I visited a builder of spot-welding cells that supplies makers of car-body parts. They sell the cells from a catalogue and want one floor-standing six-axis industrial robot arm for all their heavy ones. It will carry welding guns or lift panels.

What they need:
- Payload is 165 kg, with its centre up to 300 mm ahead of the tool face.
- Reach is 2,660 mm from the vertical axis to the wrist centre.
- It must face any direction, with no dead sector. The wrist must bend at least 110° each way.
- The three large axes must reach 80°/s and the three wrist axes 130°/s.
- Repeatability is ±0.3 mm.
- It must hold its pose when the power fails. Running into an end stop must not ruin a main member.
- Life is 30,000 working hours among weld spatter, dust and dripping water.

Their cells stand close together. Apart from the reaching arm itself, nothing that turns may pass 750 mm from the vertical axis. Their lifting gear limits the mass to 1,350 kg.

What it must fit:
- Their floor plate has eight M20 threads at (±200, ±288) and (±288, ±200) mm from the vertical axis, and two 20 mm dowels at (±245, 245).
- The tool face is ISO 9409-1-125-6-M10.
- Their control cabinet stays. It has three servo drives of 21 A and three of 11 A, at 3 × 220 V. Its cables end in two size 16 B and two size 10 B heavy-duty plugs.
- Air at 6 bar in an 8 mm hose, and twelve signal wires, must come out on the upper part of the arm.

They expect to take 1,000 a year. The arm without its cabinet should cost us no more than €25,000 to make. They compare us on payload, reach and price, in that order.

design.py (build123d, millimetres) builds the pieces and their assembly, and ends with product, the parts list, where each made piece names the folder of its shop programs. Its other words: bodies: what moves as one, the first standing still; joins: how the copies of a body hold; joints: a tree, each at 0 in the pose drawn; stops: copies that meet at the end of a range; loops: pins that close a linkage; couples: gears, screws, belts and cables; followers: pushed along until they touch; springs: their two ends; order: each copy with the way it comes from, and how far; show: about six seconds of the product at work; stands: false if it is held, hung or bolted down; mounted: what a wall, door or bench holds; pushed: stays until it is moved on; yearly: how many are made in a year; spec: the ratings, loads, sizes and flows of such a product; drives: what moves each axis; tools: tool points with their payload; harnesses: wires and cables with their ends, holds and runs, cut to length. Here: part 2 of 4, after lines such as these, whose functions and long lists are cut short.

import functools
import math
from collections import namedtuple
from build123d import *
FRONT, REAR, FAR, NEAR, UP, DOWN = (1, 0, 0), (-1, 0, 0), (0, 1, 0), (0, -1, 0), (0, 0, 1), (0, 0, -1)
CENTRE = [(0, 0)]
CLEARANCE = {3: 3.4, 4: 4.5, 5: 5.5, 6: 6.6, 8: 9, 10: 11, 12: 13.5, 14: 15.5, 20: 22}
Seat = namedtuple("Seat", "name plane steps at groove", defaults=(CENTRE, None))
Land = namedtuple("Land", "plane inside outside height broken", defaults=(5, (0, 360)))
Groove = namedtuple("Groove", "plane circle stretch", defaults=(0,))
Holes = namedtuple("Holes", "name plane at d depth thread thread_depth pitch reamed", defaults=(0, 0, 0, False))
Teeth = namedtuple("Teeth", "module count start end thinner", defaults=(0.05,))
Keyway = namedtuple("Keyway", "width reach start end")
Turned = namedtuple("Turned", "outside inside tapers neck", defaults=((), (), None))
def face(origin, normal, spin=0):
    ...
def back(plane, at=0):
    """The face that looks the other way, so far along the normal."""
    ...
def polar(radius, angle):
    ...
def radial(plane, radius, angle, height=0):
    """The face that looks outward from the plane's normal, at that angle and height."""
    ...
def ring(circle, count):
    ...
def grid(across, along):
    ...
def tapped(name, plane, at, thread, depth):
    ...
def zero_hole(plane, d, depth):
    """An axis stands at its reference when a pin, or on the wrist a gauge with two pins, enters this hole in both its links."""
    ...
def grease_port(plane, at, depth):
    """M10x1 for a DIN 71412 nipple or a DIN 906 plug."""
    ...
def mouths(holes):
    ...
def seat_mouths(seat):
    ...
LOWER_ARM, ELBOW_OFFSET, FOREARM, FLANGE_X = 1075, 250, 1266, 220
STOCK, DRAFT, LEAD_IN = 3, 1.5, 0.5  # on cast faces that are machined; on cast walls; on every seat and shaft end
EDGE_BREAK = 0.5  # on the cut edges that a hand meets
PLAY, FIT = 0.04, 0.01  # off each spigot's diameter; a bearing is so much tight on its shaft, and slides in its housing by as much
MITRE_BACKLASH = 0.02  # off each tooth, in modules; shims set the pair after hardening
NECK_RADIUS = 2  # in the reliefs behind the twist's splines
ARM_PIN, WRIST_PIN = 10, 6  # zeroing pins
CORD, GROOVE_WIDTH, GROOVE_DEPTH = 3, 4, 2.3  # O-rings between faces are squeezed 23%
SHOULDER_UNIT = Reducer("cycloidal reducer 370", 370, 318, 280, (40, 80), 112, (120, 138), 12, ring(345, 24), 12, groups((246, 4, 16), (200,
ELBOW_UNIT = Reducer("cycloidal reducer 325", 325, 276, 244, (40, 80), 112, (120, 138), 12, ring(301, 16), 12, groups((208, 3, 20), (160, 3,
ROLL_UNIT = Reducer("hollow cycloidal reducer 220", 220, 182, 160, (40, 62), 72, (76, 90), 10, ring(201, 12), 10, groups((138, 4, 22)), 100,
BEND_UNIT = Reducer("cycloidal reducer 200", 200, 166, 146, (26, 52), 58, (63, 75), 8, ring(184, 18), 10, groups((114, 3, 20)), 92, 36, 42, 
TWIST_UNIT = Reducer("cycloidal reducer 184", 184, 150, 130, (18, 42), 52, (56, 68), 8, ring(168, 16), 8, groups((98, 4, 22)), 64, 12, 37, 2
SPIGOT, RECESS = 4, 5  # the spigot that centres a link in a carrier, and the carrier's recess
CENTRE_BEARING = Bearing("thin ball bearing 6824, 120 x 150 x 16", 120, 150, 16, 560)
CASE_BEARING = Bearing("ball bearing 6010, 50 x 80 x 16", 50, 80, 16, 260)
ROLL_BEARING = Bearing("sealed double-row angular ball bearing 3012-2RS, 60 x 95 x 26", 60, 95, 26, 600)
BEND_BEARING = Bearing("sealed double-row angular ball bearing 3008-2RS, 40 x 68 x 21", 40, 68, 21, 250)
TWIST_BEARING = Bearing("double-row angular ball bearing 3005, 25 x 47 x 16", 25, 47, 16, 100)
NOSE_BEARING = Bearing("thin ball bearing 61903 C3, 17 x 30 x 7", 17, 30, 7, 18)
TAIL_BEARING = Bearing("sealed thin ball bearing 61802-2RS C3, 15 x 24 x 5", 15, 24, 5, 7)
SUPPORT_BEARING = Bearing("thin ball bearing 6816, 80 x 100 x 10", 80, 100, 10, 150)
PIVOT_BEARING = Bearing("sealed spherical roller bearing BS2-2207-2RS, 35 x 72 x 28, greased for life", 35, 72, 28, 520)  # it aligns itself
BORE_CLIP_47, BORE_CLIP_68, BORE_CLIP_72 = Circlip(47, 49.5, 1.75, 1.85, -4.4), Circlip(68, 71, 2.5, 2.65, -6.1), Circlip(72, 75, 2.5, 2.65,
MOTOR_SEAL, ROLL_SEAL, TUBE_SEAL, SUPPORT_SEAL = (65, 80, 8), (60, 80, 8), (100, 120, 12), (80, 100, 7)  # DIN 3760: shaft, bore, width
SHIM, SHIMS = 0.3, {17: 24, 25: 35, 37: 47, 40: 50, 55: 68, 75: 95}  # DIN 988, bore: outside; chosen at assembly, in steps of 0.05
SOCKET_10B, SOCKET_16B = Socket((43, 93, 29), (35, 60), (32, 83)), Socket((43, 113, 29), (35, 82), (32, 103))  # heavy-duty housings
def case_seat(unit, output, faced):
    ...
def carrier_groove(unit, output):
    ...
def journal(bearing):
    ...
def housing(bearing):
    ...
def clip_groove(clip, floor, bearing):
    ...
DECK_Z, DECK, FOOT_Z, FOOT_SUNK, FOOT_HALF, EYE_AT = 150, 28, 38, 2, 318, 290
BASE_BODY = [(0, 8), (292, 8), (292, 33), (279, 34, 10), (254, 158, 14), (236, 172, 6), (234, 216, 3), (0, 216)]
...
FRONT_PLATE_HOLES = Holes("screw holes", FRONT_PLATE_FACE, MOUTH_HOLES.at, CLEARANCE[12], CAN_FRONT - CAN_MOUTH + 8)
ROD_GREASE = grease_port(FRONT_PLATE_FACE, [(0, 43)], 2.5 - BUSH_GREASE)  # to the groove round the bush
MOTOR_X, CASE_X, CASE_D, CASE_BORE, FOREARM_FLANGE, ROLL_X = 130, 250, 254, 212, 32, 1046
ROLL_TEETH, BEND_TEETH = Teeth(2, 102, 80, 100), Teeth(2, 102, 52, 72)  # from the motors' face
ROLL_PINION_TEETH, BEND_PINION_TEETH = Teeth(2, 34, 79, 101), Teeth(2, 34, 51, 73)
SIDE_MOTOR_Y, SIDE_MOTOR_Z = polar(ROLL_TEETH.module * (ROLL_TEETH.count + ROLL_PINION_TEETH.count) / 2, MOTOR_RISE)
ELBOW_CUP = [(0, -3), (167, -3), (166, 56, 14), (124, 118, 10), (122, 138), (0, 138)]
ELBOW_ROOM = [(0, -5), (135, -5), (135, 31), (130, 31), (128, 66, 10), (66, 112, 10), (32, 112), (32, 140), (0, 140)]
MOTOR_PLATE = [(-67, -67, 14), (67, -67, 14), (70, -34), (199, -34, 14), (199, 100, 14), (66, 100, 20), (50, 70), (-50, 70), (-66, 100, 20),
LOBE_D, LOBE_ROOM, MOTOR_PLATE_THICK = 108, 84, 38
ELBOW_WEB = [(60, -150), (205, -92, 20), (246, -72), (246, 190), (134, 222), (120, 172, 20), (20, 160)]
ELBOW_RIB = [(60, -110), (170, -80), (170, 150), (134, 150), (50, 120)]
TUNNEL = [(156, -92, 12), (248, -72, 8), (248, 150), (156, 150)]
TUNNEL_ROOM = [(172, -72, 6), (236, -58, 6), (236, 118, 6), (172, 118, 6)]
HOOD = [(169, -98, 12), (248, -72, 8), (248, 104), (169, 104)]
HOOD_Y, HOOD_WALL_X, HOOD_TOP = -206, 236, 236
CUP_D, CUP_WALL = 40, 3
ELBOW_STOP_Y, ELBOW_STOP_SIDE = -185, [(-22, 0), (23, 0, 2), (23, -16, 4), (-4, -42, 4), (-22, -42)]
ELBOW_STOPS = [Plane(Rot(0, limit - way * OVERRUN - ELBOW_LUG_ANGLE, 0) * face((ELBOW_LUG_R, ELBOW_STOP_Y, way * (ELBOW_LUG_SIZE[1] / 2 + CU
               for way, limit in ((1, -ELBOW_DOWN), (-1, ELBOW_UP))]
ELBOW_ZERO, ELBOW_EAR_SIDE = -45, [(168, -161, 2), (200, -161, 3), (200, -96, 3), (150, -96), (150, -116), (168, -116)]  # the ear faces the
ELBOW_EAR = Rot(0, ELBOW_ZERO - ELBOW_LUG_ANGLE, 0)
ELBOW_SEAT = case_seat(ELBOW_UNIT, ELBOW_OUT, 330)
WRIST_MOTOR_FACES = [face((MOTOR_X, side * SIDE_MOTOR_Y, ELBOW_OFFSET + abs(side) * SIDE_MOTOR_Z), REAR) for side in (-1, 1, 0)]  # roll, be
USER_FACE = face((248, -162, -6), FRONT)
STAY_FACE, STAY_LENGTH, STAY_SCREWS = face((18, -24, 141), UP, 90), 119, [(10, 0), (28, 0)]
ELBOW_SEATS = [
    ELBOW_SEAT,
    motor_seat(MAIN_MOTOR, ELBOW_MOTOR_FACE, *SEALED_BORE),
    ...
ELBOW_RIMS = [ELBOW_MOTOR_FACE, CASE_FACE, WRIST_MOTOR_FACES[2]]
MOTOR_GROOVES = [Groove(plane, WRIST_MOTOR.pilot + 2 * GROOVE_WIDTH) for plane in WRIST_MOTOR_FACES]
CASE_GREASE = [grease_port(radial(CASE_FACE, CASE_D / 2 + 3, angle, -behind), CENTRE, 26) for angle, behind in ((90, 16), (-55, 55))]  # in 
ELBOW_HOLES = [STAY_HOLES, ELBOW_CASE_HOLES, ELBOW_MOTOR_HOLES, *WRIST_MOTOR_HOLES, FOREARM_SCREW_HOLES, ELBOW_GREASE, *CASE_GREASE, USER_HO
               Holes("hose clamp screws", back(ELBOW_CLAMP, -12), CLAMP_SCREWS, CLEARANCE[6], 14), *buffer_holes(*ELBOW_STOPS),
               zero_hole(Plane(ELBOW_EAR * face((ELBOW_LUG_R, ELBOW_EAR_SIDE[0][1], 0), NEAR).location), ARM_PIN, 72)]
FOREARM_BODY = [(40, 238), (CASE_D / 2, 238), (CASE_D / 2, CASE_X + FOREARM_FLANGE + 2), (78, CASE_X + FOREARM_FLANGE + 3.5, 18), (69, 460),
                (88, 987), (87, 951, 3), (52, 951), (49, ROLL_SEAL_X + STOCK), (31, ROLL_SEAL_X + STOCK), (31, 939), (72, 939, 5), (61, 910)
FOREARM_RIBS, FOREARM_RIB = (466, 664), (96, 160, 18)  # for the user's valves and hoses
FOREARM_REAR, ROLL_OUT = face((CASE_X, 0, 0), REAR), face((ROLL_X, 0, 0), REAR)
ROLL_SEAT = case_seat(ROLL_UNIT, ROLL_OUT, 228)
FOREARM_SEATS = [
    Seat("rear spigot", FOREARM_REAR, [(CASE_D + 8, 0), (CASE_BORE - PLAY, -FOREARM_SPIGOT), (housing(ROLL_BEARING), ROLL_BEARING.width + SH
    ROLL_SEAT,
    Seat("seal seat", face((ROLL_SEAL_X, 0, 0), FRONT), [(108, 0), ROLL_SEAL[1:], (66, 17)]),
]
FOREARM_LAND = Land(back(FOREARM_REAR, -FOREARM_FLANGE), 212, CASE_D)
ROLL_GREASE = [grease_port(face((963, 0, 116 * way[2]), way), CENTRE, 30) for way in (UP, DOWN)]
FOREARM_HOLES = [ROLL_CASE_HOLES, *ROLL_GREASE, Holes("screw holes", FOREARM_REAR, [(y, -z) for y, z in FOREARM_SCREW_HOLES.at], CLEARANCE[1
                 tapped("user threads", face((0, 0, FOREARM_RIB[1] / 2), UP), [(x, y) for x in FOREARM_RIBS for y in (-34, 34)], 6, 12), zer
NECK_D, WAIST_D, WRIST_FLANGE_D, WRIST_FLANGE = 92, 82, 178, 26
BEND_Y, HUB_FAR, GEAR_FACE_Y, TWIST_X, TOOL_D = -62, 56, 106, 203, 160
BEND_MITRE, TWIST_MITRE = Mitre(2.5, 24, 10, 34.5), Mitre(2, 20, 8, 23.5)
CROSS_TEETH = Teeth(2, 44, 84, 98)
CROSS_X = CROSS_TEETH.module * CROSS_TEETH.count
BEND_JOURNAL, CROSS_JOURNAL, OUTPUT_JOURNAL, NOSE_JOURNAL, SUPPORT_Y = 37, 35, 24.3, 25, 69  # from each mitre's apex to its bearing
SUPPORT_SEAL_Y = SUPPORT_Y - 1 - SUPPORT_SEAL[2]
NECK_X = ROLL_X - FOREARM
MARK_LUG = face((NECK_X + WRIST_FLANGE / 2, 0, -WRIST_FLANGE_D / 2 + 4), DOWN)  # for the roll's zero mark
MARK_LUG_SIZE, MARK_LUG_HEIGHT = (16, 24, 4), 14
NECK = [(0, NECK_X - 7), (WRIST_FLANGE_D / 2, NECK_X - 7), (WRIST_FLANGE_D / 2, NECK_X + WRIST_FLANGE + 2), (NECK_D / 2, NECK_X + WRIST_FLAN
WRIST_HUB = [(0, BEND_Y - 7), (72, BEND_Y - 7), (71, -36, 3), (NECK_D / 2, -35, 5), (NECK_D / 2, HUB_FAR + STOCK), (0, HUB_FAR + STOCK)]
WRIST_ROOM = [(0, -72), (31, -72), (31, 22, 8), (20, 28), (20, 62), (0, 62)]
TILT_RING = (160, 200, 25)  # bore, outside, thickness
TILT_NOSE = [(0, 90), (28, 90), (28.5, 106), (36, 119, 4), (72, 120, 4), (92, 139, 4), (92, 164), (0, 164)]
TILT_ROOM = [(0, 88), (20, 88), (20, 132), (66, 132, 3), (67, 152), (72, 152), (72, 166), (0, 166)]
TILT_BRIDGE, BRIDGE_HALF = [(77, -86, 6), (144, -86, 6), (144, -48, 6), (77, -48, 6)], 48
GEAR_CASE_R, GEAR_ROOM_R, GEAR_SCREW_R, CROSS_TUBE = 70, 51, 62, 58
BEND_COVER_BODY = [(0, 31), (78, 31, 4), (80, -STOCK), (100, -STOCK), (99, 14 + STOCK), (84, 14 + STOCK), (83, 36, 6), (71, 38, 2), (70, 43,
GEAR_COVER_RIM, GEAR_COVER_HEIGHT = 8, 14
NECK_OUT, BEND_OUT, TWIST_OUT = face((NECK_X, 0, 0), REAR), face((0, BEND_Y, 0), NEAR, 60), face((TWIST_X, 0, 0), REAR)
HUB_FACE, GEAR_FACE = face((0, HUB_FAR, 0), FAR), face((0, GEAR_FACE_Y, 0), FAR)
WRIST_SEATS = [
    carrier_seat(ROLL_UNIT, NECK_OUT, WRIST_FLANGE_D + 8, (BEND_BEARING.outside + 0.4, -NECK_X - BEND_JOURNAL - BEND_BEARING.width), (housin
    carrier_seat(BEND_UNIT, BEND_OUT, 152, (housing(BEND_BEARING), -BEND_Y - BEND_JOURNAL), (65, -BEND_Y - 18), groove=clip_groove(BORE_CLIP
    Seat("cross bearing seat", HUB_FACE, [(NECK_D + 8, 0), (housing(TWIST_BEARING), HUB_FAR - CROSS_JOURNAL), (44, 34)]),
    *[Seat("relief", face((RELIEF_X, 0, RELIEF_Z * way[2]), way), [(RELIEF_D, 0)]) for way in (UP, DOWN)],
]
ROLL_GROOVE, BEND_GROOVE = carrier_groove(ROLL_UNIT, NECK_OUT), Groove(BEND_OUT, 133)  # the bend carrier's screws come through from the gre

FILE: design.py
WRIST_LAND = Land(back(NECK_OUT, -WRIST_FLANGE), 120, WRIST_FLANGE_D, broken=(-75, 255))  # the zero mark's lug shields the rest
NECK_HOLES = Holes("carrier screws", NECK_OUT, ROLL_UNIT.carrier_at, CLEARANCE[10], WRIST_FLANGE + 2)
BEND_CARRIER_HOLES = tapped("bend carrier screws", BEND_OUT, BEND_UNIT.carrier_at, 10, 18)
WRIST_TRUNNION_HOLES = tapped("trunnion screws", HUB_FACE, ring(64, 6), 5, 12)
WRIST_GREASE = [grease_port(face((0, -8 * way[2], (NECK_D / 2 + 1) * way[2]), way), CENTRE, 17) for way in (UP, DOWN)]  # across the two mitre pairs
BEND_ZERO = 80  # between two of the case's screws
WRIST_RIM_HOLES = [*WRIST_GREASE, zero_hole(face((NECK_X + WRIST_FLANGE / 2, WRIST_FLANGE_D / 2, 0), FAR), WRIST_PIN, 8), zero_hole(radial(face((0, -48, 0), NEAR), 71.5, BEND_ZERO), WRIST_PIN, 6)]
WRIST_HOLES = [NECK_HOLES, BEND_CARRIER_HOLES, WRIST_TRUNNION_HOLES, *WRIST_RIM_HOLES]
BEND_SEAT = Seat("bend reducer seat", face((0, BEND_Y - BEND_UNIT.flange[0], 0), NEAR), [(206, 0), (BEND_UNIT.pilot, 26)])
TWIST_SEAT = case_seat(TWIST_UNIT, TWIST_OUT, 192)
OUTPUT_FLOOR = TWIST_SEAT.plane.origin.X - CROSS_X - OUTPUT_JOURNAL
TILT_SEATS = [
    BEND_SEAT,
    Seat("support bearing seat", GEAR_FACE, [(172, 0), (SUPPORT_BEARING.outside, GEAR_FACE_Y - SUPPORT_SEAL_Y), (95, 50)]),
    Seat("cross bearing seat", GEAR_FACE, [(172, 0), (housing(TWIST_BEARING), GEAR_FACE_Y - CROSS_JOURNAL), (44, 91)], [(CROSS_X, 0)], clip_groove(BORE_CLIP_47, GEAR_FACE_Y - CROSS_JOURNAL, TWIST_BEARING)),
    TWIST_SEAT._replace(steps=[*TWIST_SEAT.steps, (housing(TWIST_BEARING), OUTPUT_FLOOR), (44, 60)], groove=clip_groove(BORE_CLIP_47, OUTPUT_FLOOR, TWIST_BEARING)),
]
BEND_CASE_HOLES = tapped("bend case screws", BEND_SEAT.plane, BEND_UNIT.case_at, 8, 24)
TWIST_CASE_HOLES = tapped("twist case screws", TWIST_SEAT.plane, TWIST_UNIT.case_at, 8, 18)
GEAR_COVER_HOLES = tapped("gear cover screws", GEAR_FACE, [(-GEAR_SCREW_R, 0), (CROSS_X + GEAR_SCREW_R, 0), *[(x + CROSS_X / 2, z) for x, z in grid(CROSS_X, 2 * GEAR_SCREW_R)]], 5, 14)
TWIST_GREASE = [grease_port(face((142, 0, 94 * way[2]), way), CENTRE, 28) for way in (UP, DOWN)]
TILT_RIM_HOLES = [*TWIST_GREASE, zero_hole(radial(BEND_SEAT.plane, 100, BEND_ZERO, -10), WRIST_PIN, 8),
                  zero_hole(radial(face((152, 0, 0), FRONT), 92, 45), WRIST_PIN, 8)]  # the gauge's other pin enters the tool flange's dowel hole
TILT_HOLES = [BEND_CASE_HOLES, TWIST_CASE_HOLES, GEAR_COVER_HOLES, *TILT_RIM_HOLES]
COVER_UNDER, BEND_COVER_RIM = face((0, 0, 0), DOWN), face((0, 0, 14), UP)
BEND_COVER_SEATS = [Seat("reducer seat", COVER_UNDER, [(206, 0), (BEND_UNIT.pilot, 7)]), Seat("screw face", BEND_COVER_RIM, [(206, 0), (168.6, -30)])]
BEND_GREASE = grease_port(face((0, 0, 43), UP), [(0, 48), (0, -48)], 14)
BEND_COVER_HOLES = [Holes("screw holes", BEND_COVER_RIM, BEND_UNIT.case_at, CLEARANCE[8], 15), BEND_GREASE]
GEAR_COVER_TOP = face((0, 0, GEAR_COVER_RIM), UP)
GEAR_COVER_SEATS = [Seat("joint face", COVER_UNDER, [(236, 0)], [(CROSS_X / 2, 0)]), Seat("screw faces", GEAR_COVER_TOP, [(11, 0)], GEAR_COVER_HOLES.at)]
COVER_GROOVE = Groove(COVER_UNDER, 2 * (GEAR_ROOM_R + GROOVE_WIDTH), CROSS_X)
# Grease from this nipple crosses the spur gears to the plug, or passes the open bearings and the last mitre pair to the twist reducer's plug.
GEAR_GREASE = grease_port(face((0, 0, GEAR_COVER_HEIGHT), UP), [(CROSS_X + 32, 0), (-32, 0)], 12)
GEAR_COVER_OWN_HOLES = [Holes("screw holes", GEAR_COVER_TOP, GEAR_COVER_HOLES.at, CLEARANCE[5], GEAR_COVER_RIM + 1), GEAR_GREASE]

# The tool face is ISO 9409-1-125-6-M10.
TOOL_THICK = FLANGE_X - TWIST_X
TOOL_FLANGE = Turned([(TWIST_UNIT.recess - PLAY, -SPIGOT, 0), (TOOL_D, 0, TOOL_THICK)], [(80, TOOL_THICK - 8, TOOL_THICK)])
TOOL_FACE, TOOL_SUNK = face((0, 0, TOOL_THICK), UP), 9
TWIST_GROOVE = carrier_groove(TWIST_UNIT, face((0, 0, 0), DOWN))
TOOL_SEATS = [Seat("counterbores", TOOL_FACE, [(14.5, TOOL_SUNK)], TWIST_UNIT.carrier_at), Seat("dowel hole", TOOL_FACE, [(10, 12)], [polar(62.5, 0)])]
TOOL_HOLES = [Holes("screw holes", TOOL_FACE, TWIST_UNIT.carrier_at, CLEARANCE[8], TOOL_THICK + 1), tapped("tool screws", TOOL_FACE, ring(125, 6), 10, TOOL_THICK + 4)]
TOOL_MOUTHS = [*map(seat_mouths, TOOL_SEATS), mouths(TOOL_HOLES[1])]

# ---------------------------------------------------------------- gears and shafts

SPLINE = 1  # module of all involute splines; a hub is bored 2 modules under the pitch circle
SPLINE_THINNER, HUB_PLAY = 0.03, 0.002  # flank play: off the shaft's teeth, and in a hub's gaps for each mm of its diameter, for the quench; 0.05 in all at 12 teeth, 0.13 at 52
ROLL_SPLINE, BEND_SPLINE, TWIST_SPLINE = (Teeth(SPLINE, *sizes, SPLINE_THINNER) for sizes in ((52, 164, 188), (32, 119, 139), (12, 149, 166)))  # from the motors' face
QUILL_SPLINE, PINION_SPLINE, CROSS_SPLINE = (Teeth(SPLINE, *sizes, SPLINE_THINNER) for sizes in ((32, 82, 102), (12, 115, 132), (22, 77, 97.5)))  # from the wrist centre
ROLL_INPUT_SPLINE = ROLL_SPLINE._replace(start=100, end=124)  # from the reducer's output face

CENTRE_GEAR = Turned([(270, 0, 20), (130, 20, 26)], [(CENTRE_BEARING.bore + 0.02, 0, 26)])
CENTRE_GEAR_Z = CENTRE_BEARING_Z - CENTRE_GEAR.outside[-1][2]
CENTRE_KEYWAY, MAIN_KEYWAY, WRIST_KEYWAY = Keyway(12, 63.3, 0, 26), Keyway(10, 20.8, 8, 56), Keyway(8, 15.3, 12, 46)  # DIN 6885
MAIN_BORE, WRIST_BORE = [(35, 8, 55), (43, 55, 60)], [(24, 12, 45), (32, 45, 50)]  # for a motor's shaft, and the relief into which the keyway runs out
SWIVEL_PINION = Turned([(MOTOR_SEAL[0], 8, 62), (48, 62, 81), (60, 81, 103)], [*MAIN_BORE, (11, 60, 92), (18, 92, 103)], [62])  # the teeth pass clear through the seal
ROLL_PINION = Turned([(40, 12, 79), (72, 79, 101)], [*WRIST_BORE, (9, 50, 89), (15, 89, 101)])
BEND_PINION = Turned([(40, 12, 51), (72, 51, 73)], [*WRIST_BORE, (9, 50, 64), (15, 64, 73)])
ROLL_GEAR = Turned([(208, 80, 100), (84, 100, 110), (69, 110, 120), (journal(ROLL_BEARING), 120, 146), (49, 146, 164), (54, 164, 188)], [(housing(BEND_BEARING), 80, 101), (60, 101, 103), (42, 103, 188)])
BEND_GEAR = Turned([(journal(CASE_BEARING), 20, 36), (58, 36, 52), (208, 52, 72), (47, 72, 80), (journal(BEND_BEARING), 80, 101), (29, 101, 119), (34, 119, 139)], [(40, 20, 62), (20, 62, 139)])
TWIST_COUPLING = Turned([(37, 12, 58), (18, 58, 140), (14, 140, 166)], WRIST_BORE, neck=(9.4, 140, 151))
COUPLING_HOLES = [tapped("set screw", face((0, 18.5, 30), FAR), CENTRE, 6, 9)]
# A shim between each mitre gear's shoulder and its bearing sets the backlash.
BEND_BEVEL = Turned([(47, 34.5, BEND_JOURNAL - SHIM), (journal(BEND_BEARING), BEND_JOURNAL - SHIM, 58), (37.5, 58, 59.85), (39.9, 59.85, 64)], [(20, 20, 64)])
BEND_QUILL = Turned([*BEND_BEVEL.outside, (29, 64, 82), (34, 82, 102)], [(housing(NOSE_BEARING), 20, 32), (26, 32, 34), (21, 34, 97), (housing(TAIL_BEARING), 97, 102)])
TWIST_PINION = Turned([(20, 23.5, NOSE_JOURNAL - SHIM), (journal(NOSE_BEARING), NOSE_JOURNAL - SHIM, 32), (14.9, 32, 96), (journal(TAIL_BEARING), 96, 102), (14.3, 102, 103.1), (14.9, 103.1, 106), (14, 106, 132)],
                      neck=(9.4, 106, 117))
CROSS_BEVEL = Turned([(30, 23.5, CROSS_JOURNAL - SHIM), (journal(TWIST_BEARING), CROSS_JOURNAL - SHIM, 50.5), (19, 50.5, CROSS_SPLINE.start), (24, CROSS_SPLINE.start, CROSS_SPLINE.end)])
CROSS_BEVEL_HOLES = [tapped("end screw", face((0, 0, CROSS_SPLINE.end), UP), CENTRE, 10, 20)]
OUTPUT_BEVEL = Turned([(30, 23.5, OUTPUT_JOURNAL - SHIM), (journal(TWIST_BEARING), OUTPUT_JOURNAL - SHIM, 40.3), (23.9, 40.3, 41.6), (24.9, 41.6, 44)], [(10, 12, 44)])
CROSS_GEAR = Turned([(31, 51, CROSS_TEETH.start), (92, CROSS_TEETH.start, CROSS_TEETH.end)], [(20, 51, CROSS_TEETH.end)])
SPACER_ENDS = BEND_JOURNAL + BEND_BEARING.width + SHIM, RECESS - NECK_X
NECK_SPACER = Turned([(68.3, *SPACER_ENDS)], [(61, *SPACER_ENDS)])
TRUNNION_JOURNAL = SUPPORT_Y + SUPPORT_BEARING.width - HUB_FAR  # the seal runs on it beside the bearing; its end is bedded on the hub in flange sealant
TRUNNION_HEIGHT, TRUNNION_SUNK = TRUNNION_JOURNAL + 3, 6
WRIST_TRUNNION = Turned([(TWIST_BEARING.outside - PLAY, SHIM - 5, 0), (journal(SUPPORT_BEARING), 0, TRUNNION_JOURNAL), (85, TRUNNION_JOURNAL, TRUNNION_HEIGHT)], [(41, -5, TRUNNION_HEIGHT)], [0])
TRUNNION_TOP = face((0, 0, TRUNNION_HEIGHT), UP)
WRIST_TRUNNION_SEATS = [Seat("counterbores", TRUNNION_TOP, [(10, TRUNNION_SUNK)], WRIST_TRUNNION_HOLES.at)]
WRIST_TRUNNION_OWN_HOLES = [Holes("screw holes", TRUNNION_TOP, WRIST_TRUNNION_HOLES.at, CLEARANCE[5], TRUNNION_HEIGHT + 1)]

# Drive tubes: outside, the hubs' outside, spline teeth, depth of the hardened teeth, rear and front end along the forearm.
# They are wide and thin, so that the twist's whirls only at 5300 rpm; a hub, broached right through, is welded into each end.
Shaft = namedtuple("Shaft", "outside hub count depth start end")
TUBE_WALL, HUB_NECK, HUB_SPIGOT = 1.5, 14, 4
END_FLOAT = 0.5  # between each hub and the shoulder behind its spline
TUBES_FROM, TUBES_TO = MOTOR_X + END_FLOAT, FOREARM - END_FLOAT
ROLL_SHAFT = Shaft(60, 64, ROLL_SPLINE.count, 42, TUBES_FROM + ROLL_GEAR.outside[-2][1], ROLL_X - ROLL_INPUT_SPLINE.start - END_FLOAT)
BEND_SHAFT = Shaft(40, 40, BEND_SPLINE.count, 38, TUBES_FROM + BEND_GEAR.outside[-2][1], TUBES_TO - BEND_QUILL.outside[-2][1])
TWIST_SHAFT = Shaft(28, 28, TWIST_SPLINE.count, 26, TUBES_FROM + TWIST_COUPLING.neck[1], TUBES_TO - TWIST_PINION.neck[1])

# ---------------------------------------------------------------- sheet metal and board

BRACKET_LENGTH, BRACKET_HEIGHT, BRACKET_LEG, BRACKET_INSET = 120, 114, 32, 20
BRACKET = Pos(BRACKET_FACE.origin + (0, -BRACKET_INSET, 0))
BRACKET_CLAMP = face((66, SHEET, 0), FAR, 55)
PANEL_SOCKETS = {(-84, -44): SOCKET_16B, (-28, -44): SOCKET_16B, (28, -44): SOCKET_10B, (84, -44): SOCKET_10B}
PANEL_AIR, BOARD_AT = (92, 50), (-20, 61)
HATCH_SIZE, HATCH_WINDOW, HATCH_SCREWS = (160, 90), (128, 76), grid(146, 70)  # the battery board comes out on its hatch, with the power on
BOARD_SIZE, BOARD_SCREWS, BOARD_THICK = (120, 70), grid(110, 60), 1.6
CELL_AT, HOLDER_PEGS, PEG_HOLE = [(5, -20), (5, 0), (5, 20)], [(-2.75, -6), (-49.25, 6)], 2.65  # Keystone 2460 holders for AA cells


# ---------------------------------------------------------------- sketches and features


def outline(corners, plane=Plane.XY):
    """A polygon; a third number rounds that corner."""
    with BuildSketch() as sketch:
        add(Face(Wire.make_polygon([corner[:2] for corner in corners])))
        for x, y, radius in (corner for corner in corners if len(corner) == 3):
            fillet(sketch.vertices().sort_by_distance((x, y, 0))[0], radius)
    return plane * sketch.sketch.face()


def belt(arcs, plane=Plane.XY, inset=0):
    """Arcs (x, y, radius) joined by their tangents, anticlockwise; a negative radius is hollow."""
    arcs = [(Vector(x, y), radius - inset) for x, y, radius in arcs]
    headings = [math.degrees(math.atan2((b - a).Y, (b - a).X) - math.asin((rb - ra) / (b - a).length)) for (a, ra), (b, rb) in zip(arcs, arcs[1:] + arcs[:1])]
    with BuildSketch() as sketch:
        with BuildLine():
            for k, (centre, radius) in enumerate(arcs):
                turn = (headings[k] - headings[k - 1]) % math.copysign(360, radius)
                points = [centre + Vector(polar(radius, headings[k - 1] + share * turn - 90)) for share in (0, 0.5, 1)]
                Line(arcs[k - 1][0] + Vector(polar(arcs[k - 1][1], headings[k - 1] - 90)), points[0])
                ThreePointArc(points)
        make_face()
    return plane * sketch.sketch.face()


def disc(plane, d, at=(0, 0)):
    return plane * Pos(*at) * Face(Wire.make_circle(d / 2))


def oval(plane, d, stretch):
    return belt([(0, 0, d / 2), (stretch, 0, d / 2)], plane) if stretch else disc(plane, d)


def oblong(plane, width, height, radius, at=(0, 0)):
    return outline([(at[0] + a * width / 2, at[1] + b * height / 2, radius) for a, b in ((-1, -1), (1, -1), (1, 1), (-1, 1))], plane)


def side(y):
    """The plane of the side view: x forward, z up, the normal toward the near side."""
    return face((0, y, 0), NEAR)


def spin(profile, plane=Plane.XY, mode=Mode.ADD):
    """Revolves (radius, height) corners about the plane's normal."""
    section = Plane(plane.origin, x_dir=plane.x_dir, z_dir=-plane.y_dir)
    revolve(outline(profile, section), Axis(plane.origin, plane.z_dir), mode=mode)


def wall(sketch, way, thick, edge=0, draft=0, mode=Mode.ADD):
    """Extrudes a cast wall, rib or boss; with draft only its far edge is rounded."""
    with BuildPart() as part:
        extrude(sketch if sketch.normal_at().dot(Vector(way)) > 0 else -sketch, amount=thick, taper=draft)
        if edge:
            ends = part.faces().sort_by(Axis((0, 0, 0), way))
            fillet(ends[-1].edges() if draft else ends[0].edges() + ends[-1].edges(), edge)
    add(part.part, mode=mode)


def roofed(sketch, plane, thick, pull, edge=0):
    """A wall that stands edgewise in the mould: its far face falls by the draft to both sides of the parting, which runs through the plane's origin."""
    reach = 250
    eaves = thick - reach * math.tan(math.radians(DRAFT))
    gable = Plane(plane.origin, x_dir=plane.z_dir, z_dir=plane.z_dir.cross(Vector(pull)))
    with BuildPart() as part:
        extrude(plane * sketch, amount=thick + 1, dir=plane.z_dir)
        extrude(outline([(-1, -reach), (eaves, -reach), (thick, 0), (eaves, reach), (-1, reach)], gable), amount=reach, both=True, mode=Mode.INTERSECT)
        if edge:
            roof = part.faces().filter_by(lambda each: each.normal_at().dot(plane.z_dir) > 0.9)
            fillet(set(roof[0].edges()) ^ set(roof[1].edges()), edge)
    add(part.part)


def boss(plane, d, height, at=CENTRE, sunk=4):
    for place in at:
        spin([(0, -sunk), (d / 2 + 1, -sunk), (d / 2, height, 1.5), (0, height)], Plane(plane.location * Pos(*place)))


def blend(casting, radius):
    """Fillets the root of the feature added last."""
    fillet(casting.edges(Select.NEW), radius)


def has_lead_in(steps, k):
    """A step is chamfered where the face beside it is wide enough for the cutter."""
    return k > 0 and steps[k - 1][0] - steps[k][0] >= 18 or k == 1


def seat_profile(seat):
    """The section of what a seat takes away."""
    top = max(0, *(-depth for _, depth in seat.steps)) + STOCK + 1
    profile, level = [(0, top)], top
    for k, (d, depth) in enumerate(seat.steps):
        r, lead = d / 2, LEAD_IN * has_lead_in(seat.steps, k)
        if not lead:
            profile += [(r, level), (r, -depth)]
        elif -depth < level:
            profile += [(r + lead, level), (r, level - lead), (r, -depth)]
        else:
            profile += [(r, level), (r, -depth - lead), (r - lead, -depth)]
        level = -depth
    return [*profile, (0, level)]


def hole_profile(holes):
    r, point = holes.d / 2, 0 if holes.reamed else holes.d / 2 / math.tan(math.radians(59))
    mouth = [(holes.thread / 2, 1), (holes.thread / 2, -holes.thread_depth), (r, -holes.thread_depth)] if holes.thread else [(r, 1)]
    return [(0, 1), *mouth, (r, -holes.depth), (0, -holes.depth - point)]


def cut_pattern(profile, plane, at):
    cutter = Solid.revolve(outline(profile, Plane.XZ), 360, Axis.Z)
    with Locations([plane.location * Pos(*place) for place in at]):
        add(cutter, mode=Mode.SUBTRACT)


def mill(seats):
    for seat in seats:
        cut_pattern(seat_profile(seat), seat.plane, seat.at)
        if seat.groove:
            d, depth, width = seat.groove
            cut_pattern([(0, -depth), (d / 2, -depth), (d / 2, width - depth), (0, width - depth)], seat.plane, seat.at)


def cut_grooves(*grooves):
    for plane, circle, stretch in grooves:
        track = oval(plane, circle + GROOVE_WIDTH, stretch) - oval(plane, circle - GROOVE_WIDTH, stretch)
        extrude(track, amount=GROOVE_DEPTH, dir=-plane.z_dir, mode=Mode.SUBTRACT)


def cut_funnel(funnel):
    r = funnel.d / 2
    spin([(0, 0), (r + funnel.depth * math.tan(math.radians(30)), 0), (r, -funnel.depth), (0, -funnel.depth)], funnel.plane, Mode.SUBTRACT)


def back_face(land):
    inner, outer = land.inside / 2, land.outside / 2 + 1
    spin([(inner, 0), (outer, 0), (outer, land.height), (inner, land.height)], land.plane, Mode.SUBTRACT)
    rim, (start, end) = land.outside / 2, land.broken
    section = Plane(land.plane.location * Rot(0, 0, start) * Plane.XZ.location)
    corner = outline([(rim - EDGE_BREAK, 0), (rim + EDGE_BREAK, 0), (rim + EDGE_BREAK, -2 * EDGE_BREAK)], section)
    revolve(corner, Axis(land.plane.origin, land.plane.z_dir), end - start, mode=Mode.SUBTRACT)


def drill(patterns):
    for holes in patterns:
        cut_pattern(hole_profile(holes), holes.plane, holes.at)


def countersink(patterns):
    for each in patterns:
        r = each.d / 2
        cut_pattern([(0, 0), (r + EDGE_BREAK, 0), (r - EDGE_BREAK, -2 * EDGE_BREAK), (0, -2 * EDGE_BREAK)], each.plane, each.at)


def rims(part, plane):
    """The outline of the broadest face in the plane, and of each one like it."""
    faces = part.faces().filter_by(plane).filter_by(lambda each: plane.contains(each.center(), 0.001))
    return [each.outer_wire() for each in faces.group_by(SortBy.AREA, tol_digits=0)[-1]]


def break_rims(builder, planes):
    chamfer([edge for plane in planes for rim in rims(builder.part, plane) for edge in rim.edges()], EDGE_BREAK)


def contour(lengths, tapers=()):
    """(radius, z) corners of stepped lengths, chamfered where a step is tall enough; a taper slopes by 25 degrees."""
    corners = []
    for k, (d, start, end) in enumerate(lengths):
        before, after = (d - lengths[n][0] if 0 <= n < len(lengths) else d for n in (k - 1, k + 1))
        r, long = d / 2, end - start > 4 * LEAD_IN
        (rise, lead), (drop, run) = ((round(0.03 * d, 1), round(0.065 * d, 1)) if z in tapers else (LEAD_IN, LEAD_IN) for z in (start, end))
        corners += [(r - rise, start), (r, start + lead)] if before >= 3 and long else [(r, start)]
        corners += [(r, end - run), (r - drop, end)] if after >= 3 and long else [(r, end)]
    return corners


def bore_contour(piece):
    """The same for the bores, which are chamfered at the piece's ends."""
    corners = []
    for d, start, end in piece.inside:
        corners += [(d / 2 + LEAD_IN, start), (d / 2, start + LEAD_IN)] if start == piece.outside[0][1] else [(d / 2, start)]
        corners += [(d / 2, end - LEAD_IN), (d / 2 + LEAD_IN, end)] if end == piece.outside[-1][2] else [(d / 2, end)]
    return corners


def spin_solid(corners, mode=Mode.ADD):
    spin([(0, corners[0][1]), *corners, (0, corners[-1][1])], mode=mode)


def turn(lengths, tapers=()):
    spin_solid(contour(lengths, tapers))


def turned(piece):
    turn(piece.outside, piece.tapers)
    if piece.inside:
        spin_solid(bore_contour(piece), Mode.SUBTRACT)
    if piece.neck:
        d, start, end = piece.neck
        spin([(d / 2, start, NECK_RADIUS), (d, start), (d, end), (d / 2, end, NECK_RADIUS)], mode=Mode.SUBTRACT)


def tube(inside, outside, start, end, mode=Mode.ADD):
    spin([(inside / 2, start), (outside / 2, start), (outside / 2, end), (inside / 2, end)], mode=mode)


def tooth_half_angle(module, count, radius, thinner):
    """Half the angle that an involute tooth of 20 degrees covers at a radius."""
    pressure = math.radians(20)
    local = math.acos(min(1, module * count / 2 * math.cos(pressure) / radius))
    return math.degrees((math.pi / 2 - thinner) / count + math.tan(pressure) - pressure - math.tan(local) + local)


def tooth_flank(module, count, tip, steps, thinner):
    """(radius, half angle) of a tooth at its root, and at even steps up its involute."""
    pitch = module * count / 2
    root = pitch - 1.25 * module
    foot = max(pitch * math.cos(math.radians(20)), root + 0.3 * module)
    flank = [(r, tooth_half_angle(module, count, r, thinner)) for r in (foot + (pitch + tip - foot) * k / steps for k in range(steps + 1))]
    return [(root, flank[0][1] + math.degrees(0.15 * module / root)), *flank]


def toothed(module, count, thinner):
    """A gear's outline, with a tooth on +x."""
    (root, heel), *flank = tooth_flank(module, count, module + 0.1, 2, thinner)
    edges = []
    for middle in (k * 360 / count for k in range(count)):
        rising, falling = ([polar(r, middle + way * half) for r, half in [(root, heel), *flank][::-way]] for way in (-1, 1))
        edges += [Edge.make_line(*rising[:2]), Edge.make_three_point_arc(*rising[1:]), Edge.make_line(rising[3], falling[0]),
                  Edge.make_three_point_arc(*falling[:3]), Edge.make_line(*falling[2:]), Edge.make_line(falling[3], polar(root, middle + 360 / count - heel))]
    return Wire(edges)


def hob(teeth):
    gaps = Face(Wire.make_circle(teeth.module * (teeth.count / 2 + 2)), [toothed(teeth.module, teeth.count, teeth.thinner)])
    extrude(Pos(0, 0, teeth.start) * gaps, amount=teeth.end - teeth.start, dir=UP, mode=Mode.SUBTRACT)


def spline_corners(count):
    """The broach's outline for a splined hub: a shaft whose teeth are thicker by the hub's play."""
    flank = tooth_flank(SPLINE, count, 1.2 * SPLINE, 5, -HUB_PLAY * count)
    return [polar(r, k * 360 / count + way * half) for k in range(count) for way in (-1, 1) for r, half in flank[::-way]]


def broach(count, start, end):
    extrude(outline(spline_corners(count), Plane.XY.offset(start)), amount=end - start, dir=UP, mode=Mode.SUBTRACT)


def keyway(slot):
    with Locations((0, 0, slot.start)):
        Box(slot.reach, slot.width, slot.end - slot.start, align=(Align.MIN, Align.CENTER, Align.MIN), mode=Mode.SUBTRACT)


def cone_distance(mitre):
    return mitre.module * mitre.count / math.sqrt(2)


def mitre_head(mitre):
    """(radius, z) corners of a mitre gear's blank, from its front face to its back; the apex is the origin."""
    heel = cone_distance(mitre)
    toe = heel - mitre.width
    spots = [(toe, -1.5 * mitre.module * toe / heel), (toe, mitre.module * toe / heel), (heel, mitre.module), (heel, heel - mitre.back * math.sqrt(2))]
    return [((along + high) / math.sqrt(2), (along - high) / math.sqrt(2)) for along, high in spots]


def mitre_gap(mitre):
    """(height over the pitch cone, half width) of a tooth gap on the back cone."""
    count, pitch = mitre.count * math.sqrt(2), cone_distance(mitre)
    radii = [pitch + share * mitre.module for share in (-1.25, -0.8, 0.2, 1.3)]
    return [(x - pitch, y) for x, y in (polar(r, 180 / count - tooth_half_angle(mitre.module, count, r, MITRE_BACKLASH)) for r in radii)]


def mitre_gear(mitre, shank):
    """A straight mitre gear on its shank, with a tooth on +x."""
    head, heel, gap = mitre_head(mitre), cone_distance(mitre), mitre_gap(mitre)
    spin_solid([*head, *((shank.outside[0][0] / 2, mitre.back + rise) for rise in (0, LEAD_IN))])
    turned(shank)
    sections = []
    for along in (heel - mitre.width - 2, heel + 1):
        left, right = ([Vector(along + high * along / heel, way * half * along / heel * math.sqrt(2), along - high * along / heel) / math.sqrt(2) for high, half in gap] for way in (-1, 1))
        sections.append(Wire([Edge.make_line(right[0], left[0]), Edge.make_line(*left[:2]), Edge.make_three_point_arc(*left[1:]),
                              Edge.make_line(left[3], right[3]), Edge.make_three_point_arc(*right[:0:-1]), Edge.make_line(right[1], right[0])]))
    with PolarLocations(0, mitre.count, start_angle=180 / mitre.count):
        add(Solid.make_loft(sections, ruled=True), mode=Mode.SUBTRACT)

# ---------------------------------------------------------------- castings


@functools.cache
def base_casting():
    with BuildPart() as base:
        spin(BASE_BODY)
        size, bottom, top = FOOT_PLATE
        wall(oblong(Plane.XY.offset(bottom), size, size, 40), UP, top - bottom, 6, DRAFT)
        for corner in range(4):
            wall(outline(FOOT_PAD, face((0, 0, -STOCK), UP, 90 * corner)), UP, STOCK + FOOT_Z + FOOT_SUNK, 4, DRAFT)
        wall(outline(BOX_SIDE, side(BOX_WIDTH / 2)), NEAR, BOX_WIDTH, 7)
        for x in (-56, 56):
            wall(oblong(BLOCK_FACE.offset(-70), 44, 140, 8, (x, -18)), NEAR, 70 + STOCK, 2, DRAFT)
        wall(oblong(BLOCK_FACE.offset(-70), BLOCK_SIZE[0], 16, 5, (0, 60)), NEAR, 68, 3, DRAFT)
        spin(BASE_WELL, mode=Mode.SUBTRACT)
        spin(BASE_ROOM, mode=Mode.SUBTRACT)
        spin([(0, -102), (15, -102), (15, 0, 2), (0, 0)], DRAIN.plane)
        wall(oblong(SWIVEL_OUT.offset(-20), *ZERO_POST), UP, 122, 3, 1)
        boss(FOOT_TOP, 28, 24, [FOOT_BOSS], sunk=8)
        for angle in (-135, -45, 0, 45, 90, 135):
            rib = Plane(Rot(0, 0, angle) * side(7).location)
            wall(outline(BASE_RIB, rib), rib.z_dir, 14)
        wall(outline(BOX_ROOM, side(BOX_WIDTH / 2 - 14)), NEAR, BOX_WIDTH - 28, 5, mode=Mode.SUBTRACT)
        for place in BOX_CORNERS:
            wall(oblong(Plane.XY.offset(100), 44, 38, 10, place), UP, 100, 5, mode=Mode.SUBTRACT)
        boss(LEVER_FACE, LEVER_HUB - 4, STOCK, sunk=30)
        for way in (1, -1):
            wall(outline([(x, way * y, r) for x, y, r in ANVIL], face((LEVER_X, 0, LEVER_Z - 10), UP, way * LEVER_SWING)), UP, 40)
        wall(oblong(Plane.XY.offset(LEVER_Z - 12), *LEVER_SILL), UP, 10)
        wall(oblong(PANEL_FACE, *PANEL_RECESS, 6), REAR, 30, mode=Mode.SUBTRACT)
        wall(oblong(PANEL_FACE, *PANEL_WINDOW, 10), FRONT, 20, mode=Mode.SUBTRACT)
    return base.part


def make_base():
    with BuildPart() as base:
        add(base_casting())
        mill(BASE_SEATS)
        cut_grooves(SWIVEL_GROOVE)
        cut_funnel(TUBE_FUNNEL)
        break_rims(base, [FOOT_UNDER])
        drill(BASE_HOLES)
        countersink(BASE_MOUTHS)
    return base.part


@functools.cache
def turntable_casting():
    tower, cheek = back(SHOULDER_SEAT.plane), side(CHEEK_Y[0])
    with BuildPart() as table:
        spin(DRUM)
        # The swivel motor's stool
        spin([(0, -85), (76, -85, 10), (80, -20), (0, -20)], SWIVEL_MOTOR_FACE)
        with Locations(back(SWIVEL_MOTOR_FACE, STOCK)):
            wall(oblong(Plane.XY, 184, 184, 18), UP, 38, 6, DRAFT)
        blend(table, 8)
        # The tower with its stops
        spin(TOWER_CUP, tower)
        wall(outline(TOWER_WEB, side(-76)), NEAR, 36, 5)
        wall(outline(TOWER_LEG, side(-32)), NEAR, 68, 5)
        wall(outline(TOWER_GUSSET, face((154, 0, 0), FRONT)), FRONT, 28, 5)
        wall(outline(WEB_RIM, side(-104)), NEAR, 16, 2, DRAFT)
        spin([(0, 0), (DOG_BOSS, 0, 3), (DOG_BOSS, DOG_SOCKET + 28, 16), (0, DOG_SOCKET + 28)], back(DOG_HOLE.plane))
        wall(belt(DOG_ROOT, Plane.XY.offset(DOG_Z + 4)), UP, 44, 5)
        spin([(0, -1), (DOG_D / 2 - 2, -1), (DOG_D / 2 - 5, DOG_SOCKET, 4), (0, DOG_SOCKET)], back(DOG_HOLE.plane), Mode.SUBTRACT)
        ear = Plane(TOWER_EAR.origin, x_dir=(REAR_LUG_END.origin.X, 0, REAR_LUG_END.origin.Z), z_dir=NEAR)
        wall(outline([(-70, -26), (16, -13, 10), (16, 13, 10), (-70, 26)], ear), FAR, EAR_THICK)
        for stop, corners in ((REAR_STOP, REAR_STOP_SIDE), (FRONT_STOP, FRONT_STOP_SIDE)):
            wall(outline(corners, Plane(stop.location * side(-22).location)), FAR, 120, 2)
        wall(outline(REAR_STOP_POCKET, Plane(REAR_STOP.location * side(-23).location)), FAR, 9, 2, DRAFT, Mode.SUBTRACT)
        # The cheeks that carry the balancer, and the shelf between them
        wall(outline(FAR_CHEEK, side(CHEEK_Y[1])) - outline(CHEEK_WINDOW, side(CHEEK_Y[1])), NEAR, CHEEK_THICK, 5)
        wall(oblong(CLIP_PAD.offset(-18), *CLIP_PAD_SIZE), FAR, 18, 2, DRAFT)
        wall(outline(NEAR_CHEEK, cheek), FAR, CHEEK_THICK, 4)
        wall(outline(SHELF, side(CHEEK_Y[1] - 10)), NEAR, TRUNNION_SPAN - 30)
        wall(oblong(ARM_TIE.offset(-21), 64, 116, 10, (-52, -38)), UP, 21, draft=DRAFT)
        wall(oblong(cheek.offset(-4), *CHEEK_PAD[2:], 12, CHEEK_PAD[:2]), NEAR, 10, 2, DRAFT)
        blend(table, 3)
        wall(outline(CHEEK_PLATE, cheek.offset(-6)), NEAR, 11, 2, DRAFT)
        wall(oblong(cheek.offset(1), *CHEEK_POCKET[2:], 12, CHEEK_POCKET[:2]), FAR, 20, 4, DRAFT, Mode.SUBTRACT)
        for place in CHEEK_BOSSES:
            wall(oblong(cheek.offset(-2), 52, 26, 12, place), NEAR, 13, 2, DRAFT)
        for plane in TRUNNION_FACES:
            boss(plane.offset(-STOCK), TRUNNION_BOSS - 14, 2 * STOCK)
            wall(disc(plane.offset(5), TRUNNION_D - 2 * STOCK), -plane.z_dir, 45, mode=Mode.SUBTRACT)
        # Gear rooms
        spin(DRUM_ROOM, mode=Mode.SUBTRACT)
        spin([(0, -112), (38, -112, 5), (42, -28, 5), (30, -28), (30, 5), (0, 5)], SWIVEL_MOTOR_FACE, Mode.SUBTRACT)
        spin(TOWER_ROOM, tower, Mode.SUBTRACT)
    return table.part


def make_turntable():
    with BuildPart() as table:
        add(turntable_casting())
        mill(TURNTABLE_SEATS)
        break_rims(table, TURNTABLE_RIMS)
        drill(TURNTABLE_HOLES)
        countersink(TURNTABLE_MOUTHS)
    return table.part


def pocket_sectors(radius, angle, plane):
    with BuildSketch() as sketch:
        Circle(radius)
        Circle(POCKET_BOSS, mode=Mode.SUBTRACT)
        with PolarLocations(radius / 2 + 10, 3, start_angle=angle):
            Rectangle(radius, POCKET_RIB, mode=Mode.SUBTRACT)
        fillet(sketch.vertices(), 12)
    return [plane * sector for sector in sketch.faces()]


@functools.cache
def lower_arm_room():
    with BuildSketch() as between_hubs:
        add(belt(ARM_SIDE, inset=ARM_WALL + 2))
        for height, radius, _ in POCKETS:
            with Locations((0, height)):
                Circle(radius + ARM_WALL, mode=Mode.SUBTRACT)
        offset(amount=-10)
        offset(amount=10)
    with BuildPart() as room:
        wall(side(ARM_FAR - ARM_WALL) * between_hubs.face(), NEAR, ARM_FAR - ARM_NEAR - 2 * ARM_WALL, 8)
        wall(oblong(side(ARM_NEAR + 30), SLOT_SIZE[1], SLOT_SIZE[0], 30, SLOT_AT), NEAR, 70, draft=DRAFT)
        for place in CORE_HOLES:
            wall(disc(side(ARM_FAR - 30), 70, place), FAR, 70, draft=DRAFT)
    return room.part


@functools.cache
def lower_arm_casting():
    middle, half = side((ARM_NEAR + ARM_FAR) / 2), (ARM_FAR - ARM_NEAR) / 2
    with BuildPart() as arm:
        for way in (NEAR, FAR):
            wall(belt(ARM_SIDE, middle), way, half, ARM_EDGE, 2 * DRAFT)
            wall(belt(EAR_SIDE, middle), way, half - 2, 8, DRAFT)
        for plane, unit in zip(ARM_OUT, (SHOULDER_UNIT, ELBOW_UNIT)):
            boss(plane, unit.carrier + 4, STOCK, sunk=24)
            blend(arm, 8)
            boss(plane, unit.recess + 2 * STOCK, SPIGOT + STOCK)
        boss(PIN_FACE, 84, STOCK, sunk=6)
        for place in ARM_BOSSES:
            boss(side(ARM_NEAR), 28, 4, [place])
            blend(arm, 2)
        for plane in HOSE_PLATES:
            boss(plane, 26, 0, PLATE_SCREWS + CLAMP_SCREWS, sunk=8)
        # Lugs that face the buffers
        wall(outline(FRONT_LUG, middle), FAR, FRONT_LUG_HEIGHT, 3, 1)
        blend(arm, 3)
        wall(oblong(Plane(REAR_LUG * side(-40).location), 50, 40, 5, (0, 20)), FAR, 60, 3, 1)
        blend(arm, 5)
        wall(oblong(ELBOW_LUG, *ELBOW_LUG_SIZE, 2.5), NEAR, 88, 2)
        add(lower_arm_room(), mode=Mode.SUBTRACT)
        # Ribbed pockets for the carrier screws
        for height, radius, angle in POCKETS:
            mouth = face((0, ARM_NEAR - 1, height), NEAR)
            spin([(0, 0), (radius + 2, 0), (radius + 1, -POCKET_STEP), (30, -POCKET_STEP), (28, ARM_NEAR - WEB_Y + 1, 8), (0, ARM_NEAR - WEB_Y + 1)], mouth, Mode.SUBTRACT)
            for sector in pocket_sectors(radius, angle, mouth.offset(2 - POCKET_STEP)):
                wall(sector, FAR, WEB_Y - ARM_NEAR - POCKET_STEP + 1, 6, DRAFT, Mode.SUBTRACT)
        # The gap between the ears
        gap = side(CAN_Y + EAR_GAP / 2)
        wall((disc(gap, 420, (PIN_X, PIN_Z)) - belt(ARM_SIDE, gap, -1)).face(), NEAR, EAR_GAP, mode=Mode.SUBTRACT)
        wall(disc(gap, 2 * EYE_RADIUS + 10, (PIN_X, PIN_Z)), NEAR, EAR_GAP, mode=Mode.SUBTRACT)
        wall(disc(PIN_FACE.offset(5), PIVOT_BEARING.bore - 4), FAR, 120, mode=Mode.SUBTRACT)
    return arm.part


def make_lower_arm():
    with BuildPart() as arm:
        add(lower_arm_casting())
        mill(LOWER_ARM_SEATS)
        cut_grooves(SHOULDER_GROOVE, ELBOW_GROOVE)
        break_rims(arm, [PIN_FACE])
        drill(LOWER_ARM_HOLES)
    return arm.part


@functools.cache
def can_casting():
    with BuildPart() as can:
        spin(CAN_BODY, face((0, 0, 0), UP, 90))
        for plane in CAN_BOSS_FACES:
            boss(plane, CAN_BOSS_D, STOCK, sunk=44)
            blend(can, 8)
        boss(SLING_HOLE.plane, 32, 0, sunk=20)
        spin(CAN_ROOM, face((0, 0, 0), UP, 90), Mode.SUBTRACT)
    return can.part


def make_balancer_can():
    with BuildPart() as can:
        add(can_casting())
        mill(CAN_SEATS)
        break_rims(can, [CAN_MOUTH_FACE, *CAN_BOSS_FACES])
        drill([MOUTH_HOLES, CAP_HOLES, SLING_HOLE])
    return can.part


def front_plate_casting():
    with BuildPart() as plate:
        spin(FRONT_PLATE_BODY)
    return plate.part


def make_front_plate():
    with BuildPart() as plate:
        add(front_plate_casting())
        mill(FRONT_PLATE_SEATS)
        break_rims(plate, [seat.plane for seat in FRONT_PLATE_SEATS])
        drill([FRONT_PLATE_HOLES, ROD_GREASE])
    return plate.part


@functools.cache
def elbow_casting():
    cup, case = back(ELBOW_SEAT.plane), face((0, 0, ELBOW_OFFSET), FRONT)
    lobes = [(0, -10, 80), (SIDE_MOTOR_Y, SIDE_MOTOR_Z, LOBE_D / 2), (0, 20, 80), (-SIDE_MOTOR_Y, SIDE_MOTOR_Z, LOBE_D / 2)]
    with BuildPart() as part:
        spin(ELBOW_CUP, cup)
        wall(oblong(STAY_FACE, 40, TIE_WIDTH + 4, 5, (18, 0)), DOWN, 24)
        # Webs, and the tunnel and hood that take the harness to the far side
        wall(outline(ELBOW_WEB, side(-94)), NEAR, 22, 4)
        blend(part, 5)
        wall(outline(ELBOW_RIB, side(4)), NEAR, 20, 4)
        wall(outline(TUNNEL, side(0)), NEAR, 110)
        wall(outline(TUNNEL, side(0)), FAR, 30, draft=DRAFT)
        wall(outline(HOOD, side(HOOD_Y)), FAR, 96)
        wall(outline([(HOOD_Y, 90), (-60, 90), (-60, HOOD_TOP), (HOOD_Y, HOOD_TOP, 6)], face((HOOD_WALL_X, 0, 0), FRONT)), FRONT, 12)
        wall(outline(TUNNEL_ROOM, side(32)), NEAR, 140, mode=Mode.SUBTRACT)
        wall(outline([(178, -70, 6), (HOOD_WALL_X, -57, 6), (HOOD_WALL_X, 110), (178, 110)], side(HOOD_Y + 9)), FAR, 100, mode=Mode.SUBTRACT)
        wall(outline([(156, 92), (HOOD_WALL_X, 92), (HOOD_WALL_X, 220), (156, 220)], side(HOOD_Y + 9)), FAR, 140, mode=Mode.SUBTRACT)
        wall(oblong(USER_FACE.offset(1), *SOCKET_10B.window, 3), REAR, 15, mode=Mode.SUBTRACT)
        # Blocks for the buffers, and the ear for the zeroing pin
        for stop in ELBOW_STOPS:
            wall(oblong(stop, CUP_D + 10, CUP_D + 10, 3), stop.z_dir, 40, mode=Mode.SUBTRACT)
            wall(Pos(0, HOOD_Y - ELBOW_STOP_Y, 0) * outline(ELBOW_STOP_SIDE, Plane(stop.location * side(0).location)), FAR, 102)
        wall(ELBOW_EAR * outline(ELBOW_EAR_SIDE, Plane.XY.offset(-14)), Plane(ELBOW_EAR).z_dir, 28)
        # Gear case and motor plate
        spin([(0, MOTOR_X + 4), (CASE_D / 2 - 3, MOTOR_X + 4, 22), (CASE_D / 2, CASE_X + STOCK), (0, CASE_X + STOCK)], case)
        roofed(belt(lobes), case.offset(MOTOR_X + 10), 111, FAR, 8)
        roofed(outline(MOTOR_PLATE), case.offset(MOTOR_X - STOCK), MOTOR_PLATE_THICK, FAR)
        boss(CASE_GREASE[0].plane, 22, 0, sunk=10)
        spin([(0, -10), (27, -10), (11, 0), (0, 0)], CASE_GREASE[1].plane)
        spin([(0, 120), (19, 120), (19, 153), (37, 153), (37, 169), (108, 169, 6), (108, 240), (103, 240), (103, 255), (0, 255)], case, Mode.SUBTRACT)
        for plane in WRIST_MOTOR_FACES[:2]:
            spin([(0, 5), (35, 5), (35, -28), (LOBE_ROOM / 2, -28, 4), (LOBE_ROOM / 2 - 2, -106, 3), (0, -106)], plane, Mode.SUBTRACT)
        spin(ELBOW_ROOM, cup, Mode.SUBTRACT)
    return part.part


def make_elbow_housing():
    with BuildPart() as part:
        add(elbow_casting())
        mill(ELBOW_SEATS)
        cut_grooves(*MOTOR_GROOVES)
        break_rims(part, ELBOW_RIMS)
        drill(ELBOW_HOLES)
    return part.part


@functools.cache
def forearm_casting():
    width, height, thick = FOREARM_RIB
    with BuildPart() as forearm:
        for x in FOREARM_RIBS:
            for way in (UP, DOWN):
                wall(oblong(Plane.XY, thick, width, 6, (x, 0)), way, height / 2, 3, DRAFT)
        spin([(0, 0), (63, 0), (63, ROLL_X), (0, ROLL_X)], face((0, 0, 0), FRONT), Mode.SUBTRACT)
        spin(FOREARM_BODY, face((0, 0, 0), FRONT))
        for port in ROLL_GREASE:
            wall(oblong(port.plane.offset(-16), 44, 28, 10, (-8, 0)), port.plane.z_dir, 16, 2, 2 * DRAFT)
    return forearm.part


def make_forearm():
    with BuildPart() as forearm:
        add(forearm_casting())
        mill(FOREARM_SEATS)
        back_face(FOREARM_LAND)
        break_rims(forearm, [FOREARM_REAR, ROLL_SEAT.plane])
        drill(FOREARM_HOLES)
    return forearm.part


@functools.cache
def wrist_casting():
    with BuildPart() as part:
        spin(NECK, face((0, 0, 0), FRONT))
        spin(WRIST_HUB, face((0, 0, 0), FAR, 30))
        blend(part, 3)
        roofed(disc(Plane.XY, WRIST_FLANGE_D), face((NECK_X, 0, 0), FRONT), WRIST_FLANGE + 4.5, UP)
        for port in WRIST_GREASE:
            boss(port.plane, 20, 0, sunk=8)
        wall(oblong(MARK_LUG, *MARK_LUG_SIZE), DOWN, MARK_LUG_HEIGHT, 2, DRAFT)
        spin([(0, NECK_X - 9), (32, NECK_X - 9), (32, 6, 12), (0, 6)], face((0, 0, 0), FRONT), Mode.SUBTRACT)
        spin(WRIST_ROOM, face((0, 0, 0), FAR), Mode.SUBTRACT)
    return part.part


def make_wrist_housing():
    with BuildPart() as part:
        add(wrist_casting())
        mill(WRIST_SEATS)
        cut_grooves(ROLL_GROOVE, BEND_GROOVE)
        back_face(WRIST_LAND)
        break_rims(part, [NECK_OUT])
        drill(WRIST_HOLES)
    return part.part


def gear_case(radius, plane):
    return oval(plane, 2 * radius, CROSS_X)


@functools.cache
def tilt_casting():
    cross, (bore, outside, thick) = face((CROSS_X, 0, 0), FAR, 180), TILT_RING
    with BuildPart() as body:
        spin(TILT_NOSE, face((0, 0, 0), FRONT, 90))
        for way in (UP, DOWN):
            wall(outline(TILT_BRIDGE), way, BRIDGE_HALF, 3, DRAFT)
        roofed((disc(Plane.XY, outside) - disc(Plane.XY, bore)).face(), back(BEND_SEAT.plane, STOCK), thick, UP)
        spin([(0, -31), (CROSS_TUBE / 2, -31, 12), (CROSS_TUBE / 2, 16), (CROSS_TUBE / 2 + 4, 36), (CROSS_TUBE / 2 + 4, 64), (0, 64)], cross)
        roofed(gear_case(GEAR_CASE_R, Plane.XY), back(GEAR_FACE, STOCK), GEAR_FACE_Y + STOCK - HUB_FAR - 1.5, UP, 5)
        blend(body, 5)
        for port in TWIST_GREASE:
            boss(port.plane, 22, 0, sunk=18)
        wall(gear_case(GEAR_ROOM_R, GEAR_FACE.offset(STOCK + 1)), NEAR, 28, 1.5, DRAFT, Mode.SUBTRACT)
        wall(disc(GEAR_FACE, 89), NEAR, 52, mode=Mode.SUBTRACT)
        spin([(0, -24), (23, -24, 8), (23, 25), (20, 29), (20, 90), (0, 90)], cross, Mode.SUBTRACT)
        spin(TILT_ROOM, face((0, 0, 0), FRONT, 90), Mode.SUBTRACT)
    return body.part

def make_tilting_body():
    with BuildPart() as body:
        add(tilt_casting())
        mill(TILT_SEATS)
        break_rims(body, [BEND_SEAT.plane, GEAR_FACE, TWIST_SEAT.plane])
        drill(TILT_HOLES)
    return body.part


def bend_cover_casting():
    with BuildPart() as cover:
        spin(BEND_COVER_BODY)
    return cover.part


def make_bend_cover():
    with BuildPart() as cover:
        add(bend_cover_casting())
        mill(BEND_COVER_SEATS)
        break_rims(cover, [COVER_UNDER, BEND_COVER_RIM])
        drill(BEND_COVER_HOLES)
    return cover.part


def gear_cover_casting():
    with BuildPart() as cover:
        wall(gear_case(GEAR_CASE_R, Plane.XY.offset(-STOCK)), UP, GEAR_COVER_RIM + STOCK + 2, 2, DRAFT)
        wall(gear_case(GEAR_ROOM_R + 4, Plane.XY), UP, GEAR_COVER_HEIGHT, 3, 2 * DRAFT)
        wall(gear_case(GEAR_ROOM_R - 3, Plane.XY.offset(-STOCK)), UP, STOCK + 7, 3, 2 * DRAFT, Mode.SUBTRACT)
    return cover.part


def make_gear_cover():
    with BuildPart() as cover:
        add(gear_cover_casting())
        mill(GEAR_COVER_SEATS)
        cut_grooves(COVER_GROOVE)
        break_rims(cover, [COVER_UNDER])
        drill(GEAR_COVER_OWN_HOLES)
    return cover.part


# ---------------------------------------------------------------- gears and shafts


def make_centre_gear():
    with BuildPart() as gear:
        turned(CENTRE_GEAR)
        keyway(CENTRE_KEYWAY)
        hob(CENTRE_TEETH)
    return gear.part


def pinion(blank, slot, teeth):
    with BuildPart() as gear:
        turned(blank)
        keyway(slot)
        hob(teeth)
    return gear.part


def make_swivel_pinion():
    return pinion(SWIVEL_PINION, MAIN_KEYWAY, SWIVEL_TEETH)


def make_roll_pinion():
    return pinion(ROLL_PINION, WRIST_KEYWAY, ROLL_PINION_TEETH)


def make_bend_pinion():
    return pinion(BEND_PINION, WRIST_KEYWAY, BEND_PINION_TEETH)


def make_roll_gear():
    with BuildPart() as gear:
        turned(ROLL_GEAR)
        hob(ROLL_SPLINE)
        hob(ROLL_TEETH)
    return gear.part


def make_bend_gear():
    with BuildPart() as gear:
        turned(BEND_GEAR)
        hob(BEND_SPLINE)
        hob(BEND_TEETH)
    return gear.part


def make_twist_coupling():
    with BuildPart() as coupling:
        turned(TWIST_COUPLING)
        keyway(WRIST_KEYWAY)
        drill(COUPLING_HOLES)
        hob(TWIST_SPLINE)
    return coupling.part


def tube_length(shaft):
    return shaft.end - shaft.start - 2 * (shaft.depth + HUB_NECK)


def drive_tube(shaft):
    with BuildPart() as part:
        tube(shaft.outside - 2 * TUBE_WALL, shaft.outside, 0, tube_length(shaft))
    return part.part


def hub_blank(shaft):
    seam = shaft.depth + HUB_NECK
    body = [(shaft.hub, 0, shaft.depth), (shaft.outside, shaft.depth, seam)] if shaft.hub > shaft.outside else [(shaft.hub, 0, seam)]
    return Turned([*body, (shaft.outside - 2 * TUBE_WALL - 0.1, seam, seam + HUB_SPIGOT)], [(SPLINE * (shaft.count - 2), 0, seam + HUB_SPIGOT)])


def spline_hub(shaft):
    with BuildPart() as hub:
        turned(hub_blank(shaft))
        broach(shaft.count, *hub_blank(shaft).inside[0][1:])
    return hub.part


def make_roll_hub():
    return spline_hub(ROLL_SHAFT)


def make_bend_hub():
    return spline_hub(BEND_SHAFT)


def make_twist_hub():
    return spline_hub(TWIST_SHAFT)


def make_roll_shaft():
    return drive_tube(ROLL_SHAFT)


def make_bend_shaft():
    return drive_tube(BEND_SHAFT)


def make_twist_shaft():
    return drive_tube(TWIST_SHAFT)


def make_bend_quill():
    with BuildPart() as gear:
        mitre_gear(BEND_MITRE, BEND_QUILL)
        hob(QUILL_SPLINE)
    return gear.part


def make_bend_bevel():
    with BuildPart() as gear:
        mitre_gear(BEND_MITRE, BEND_BEVEL)
        broach(CROSS_SPLINE.count, *BEND_BEVEL.inside[0][1:])
    return gear.part


def make_twist_pinion():
    with BuildPart() as gear:
        mitre_gear(TWIST_MITRE, TWIST_PINION)
        hob(PINION_SPLINE)
    return gear.part


def make_cross_bevel():
    with BuildPart() as gear:
        mitre_gear(TWIST_MITRE, CROSS_BEVEL)
        drill(CROSS_BEVEL_HOLES)
        hob(CROSS_SPLINE)
    return gear.part
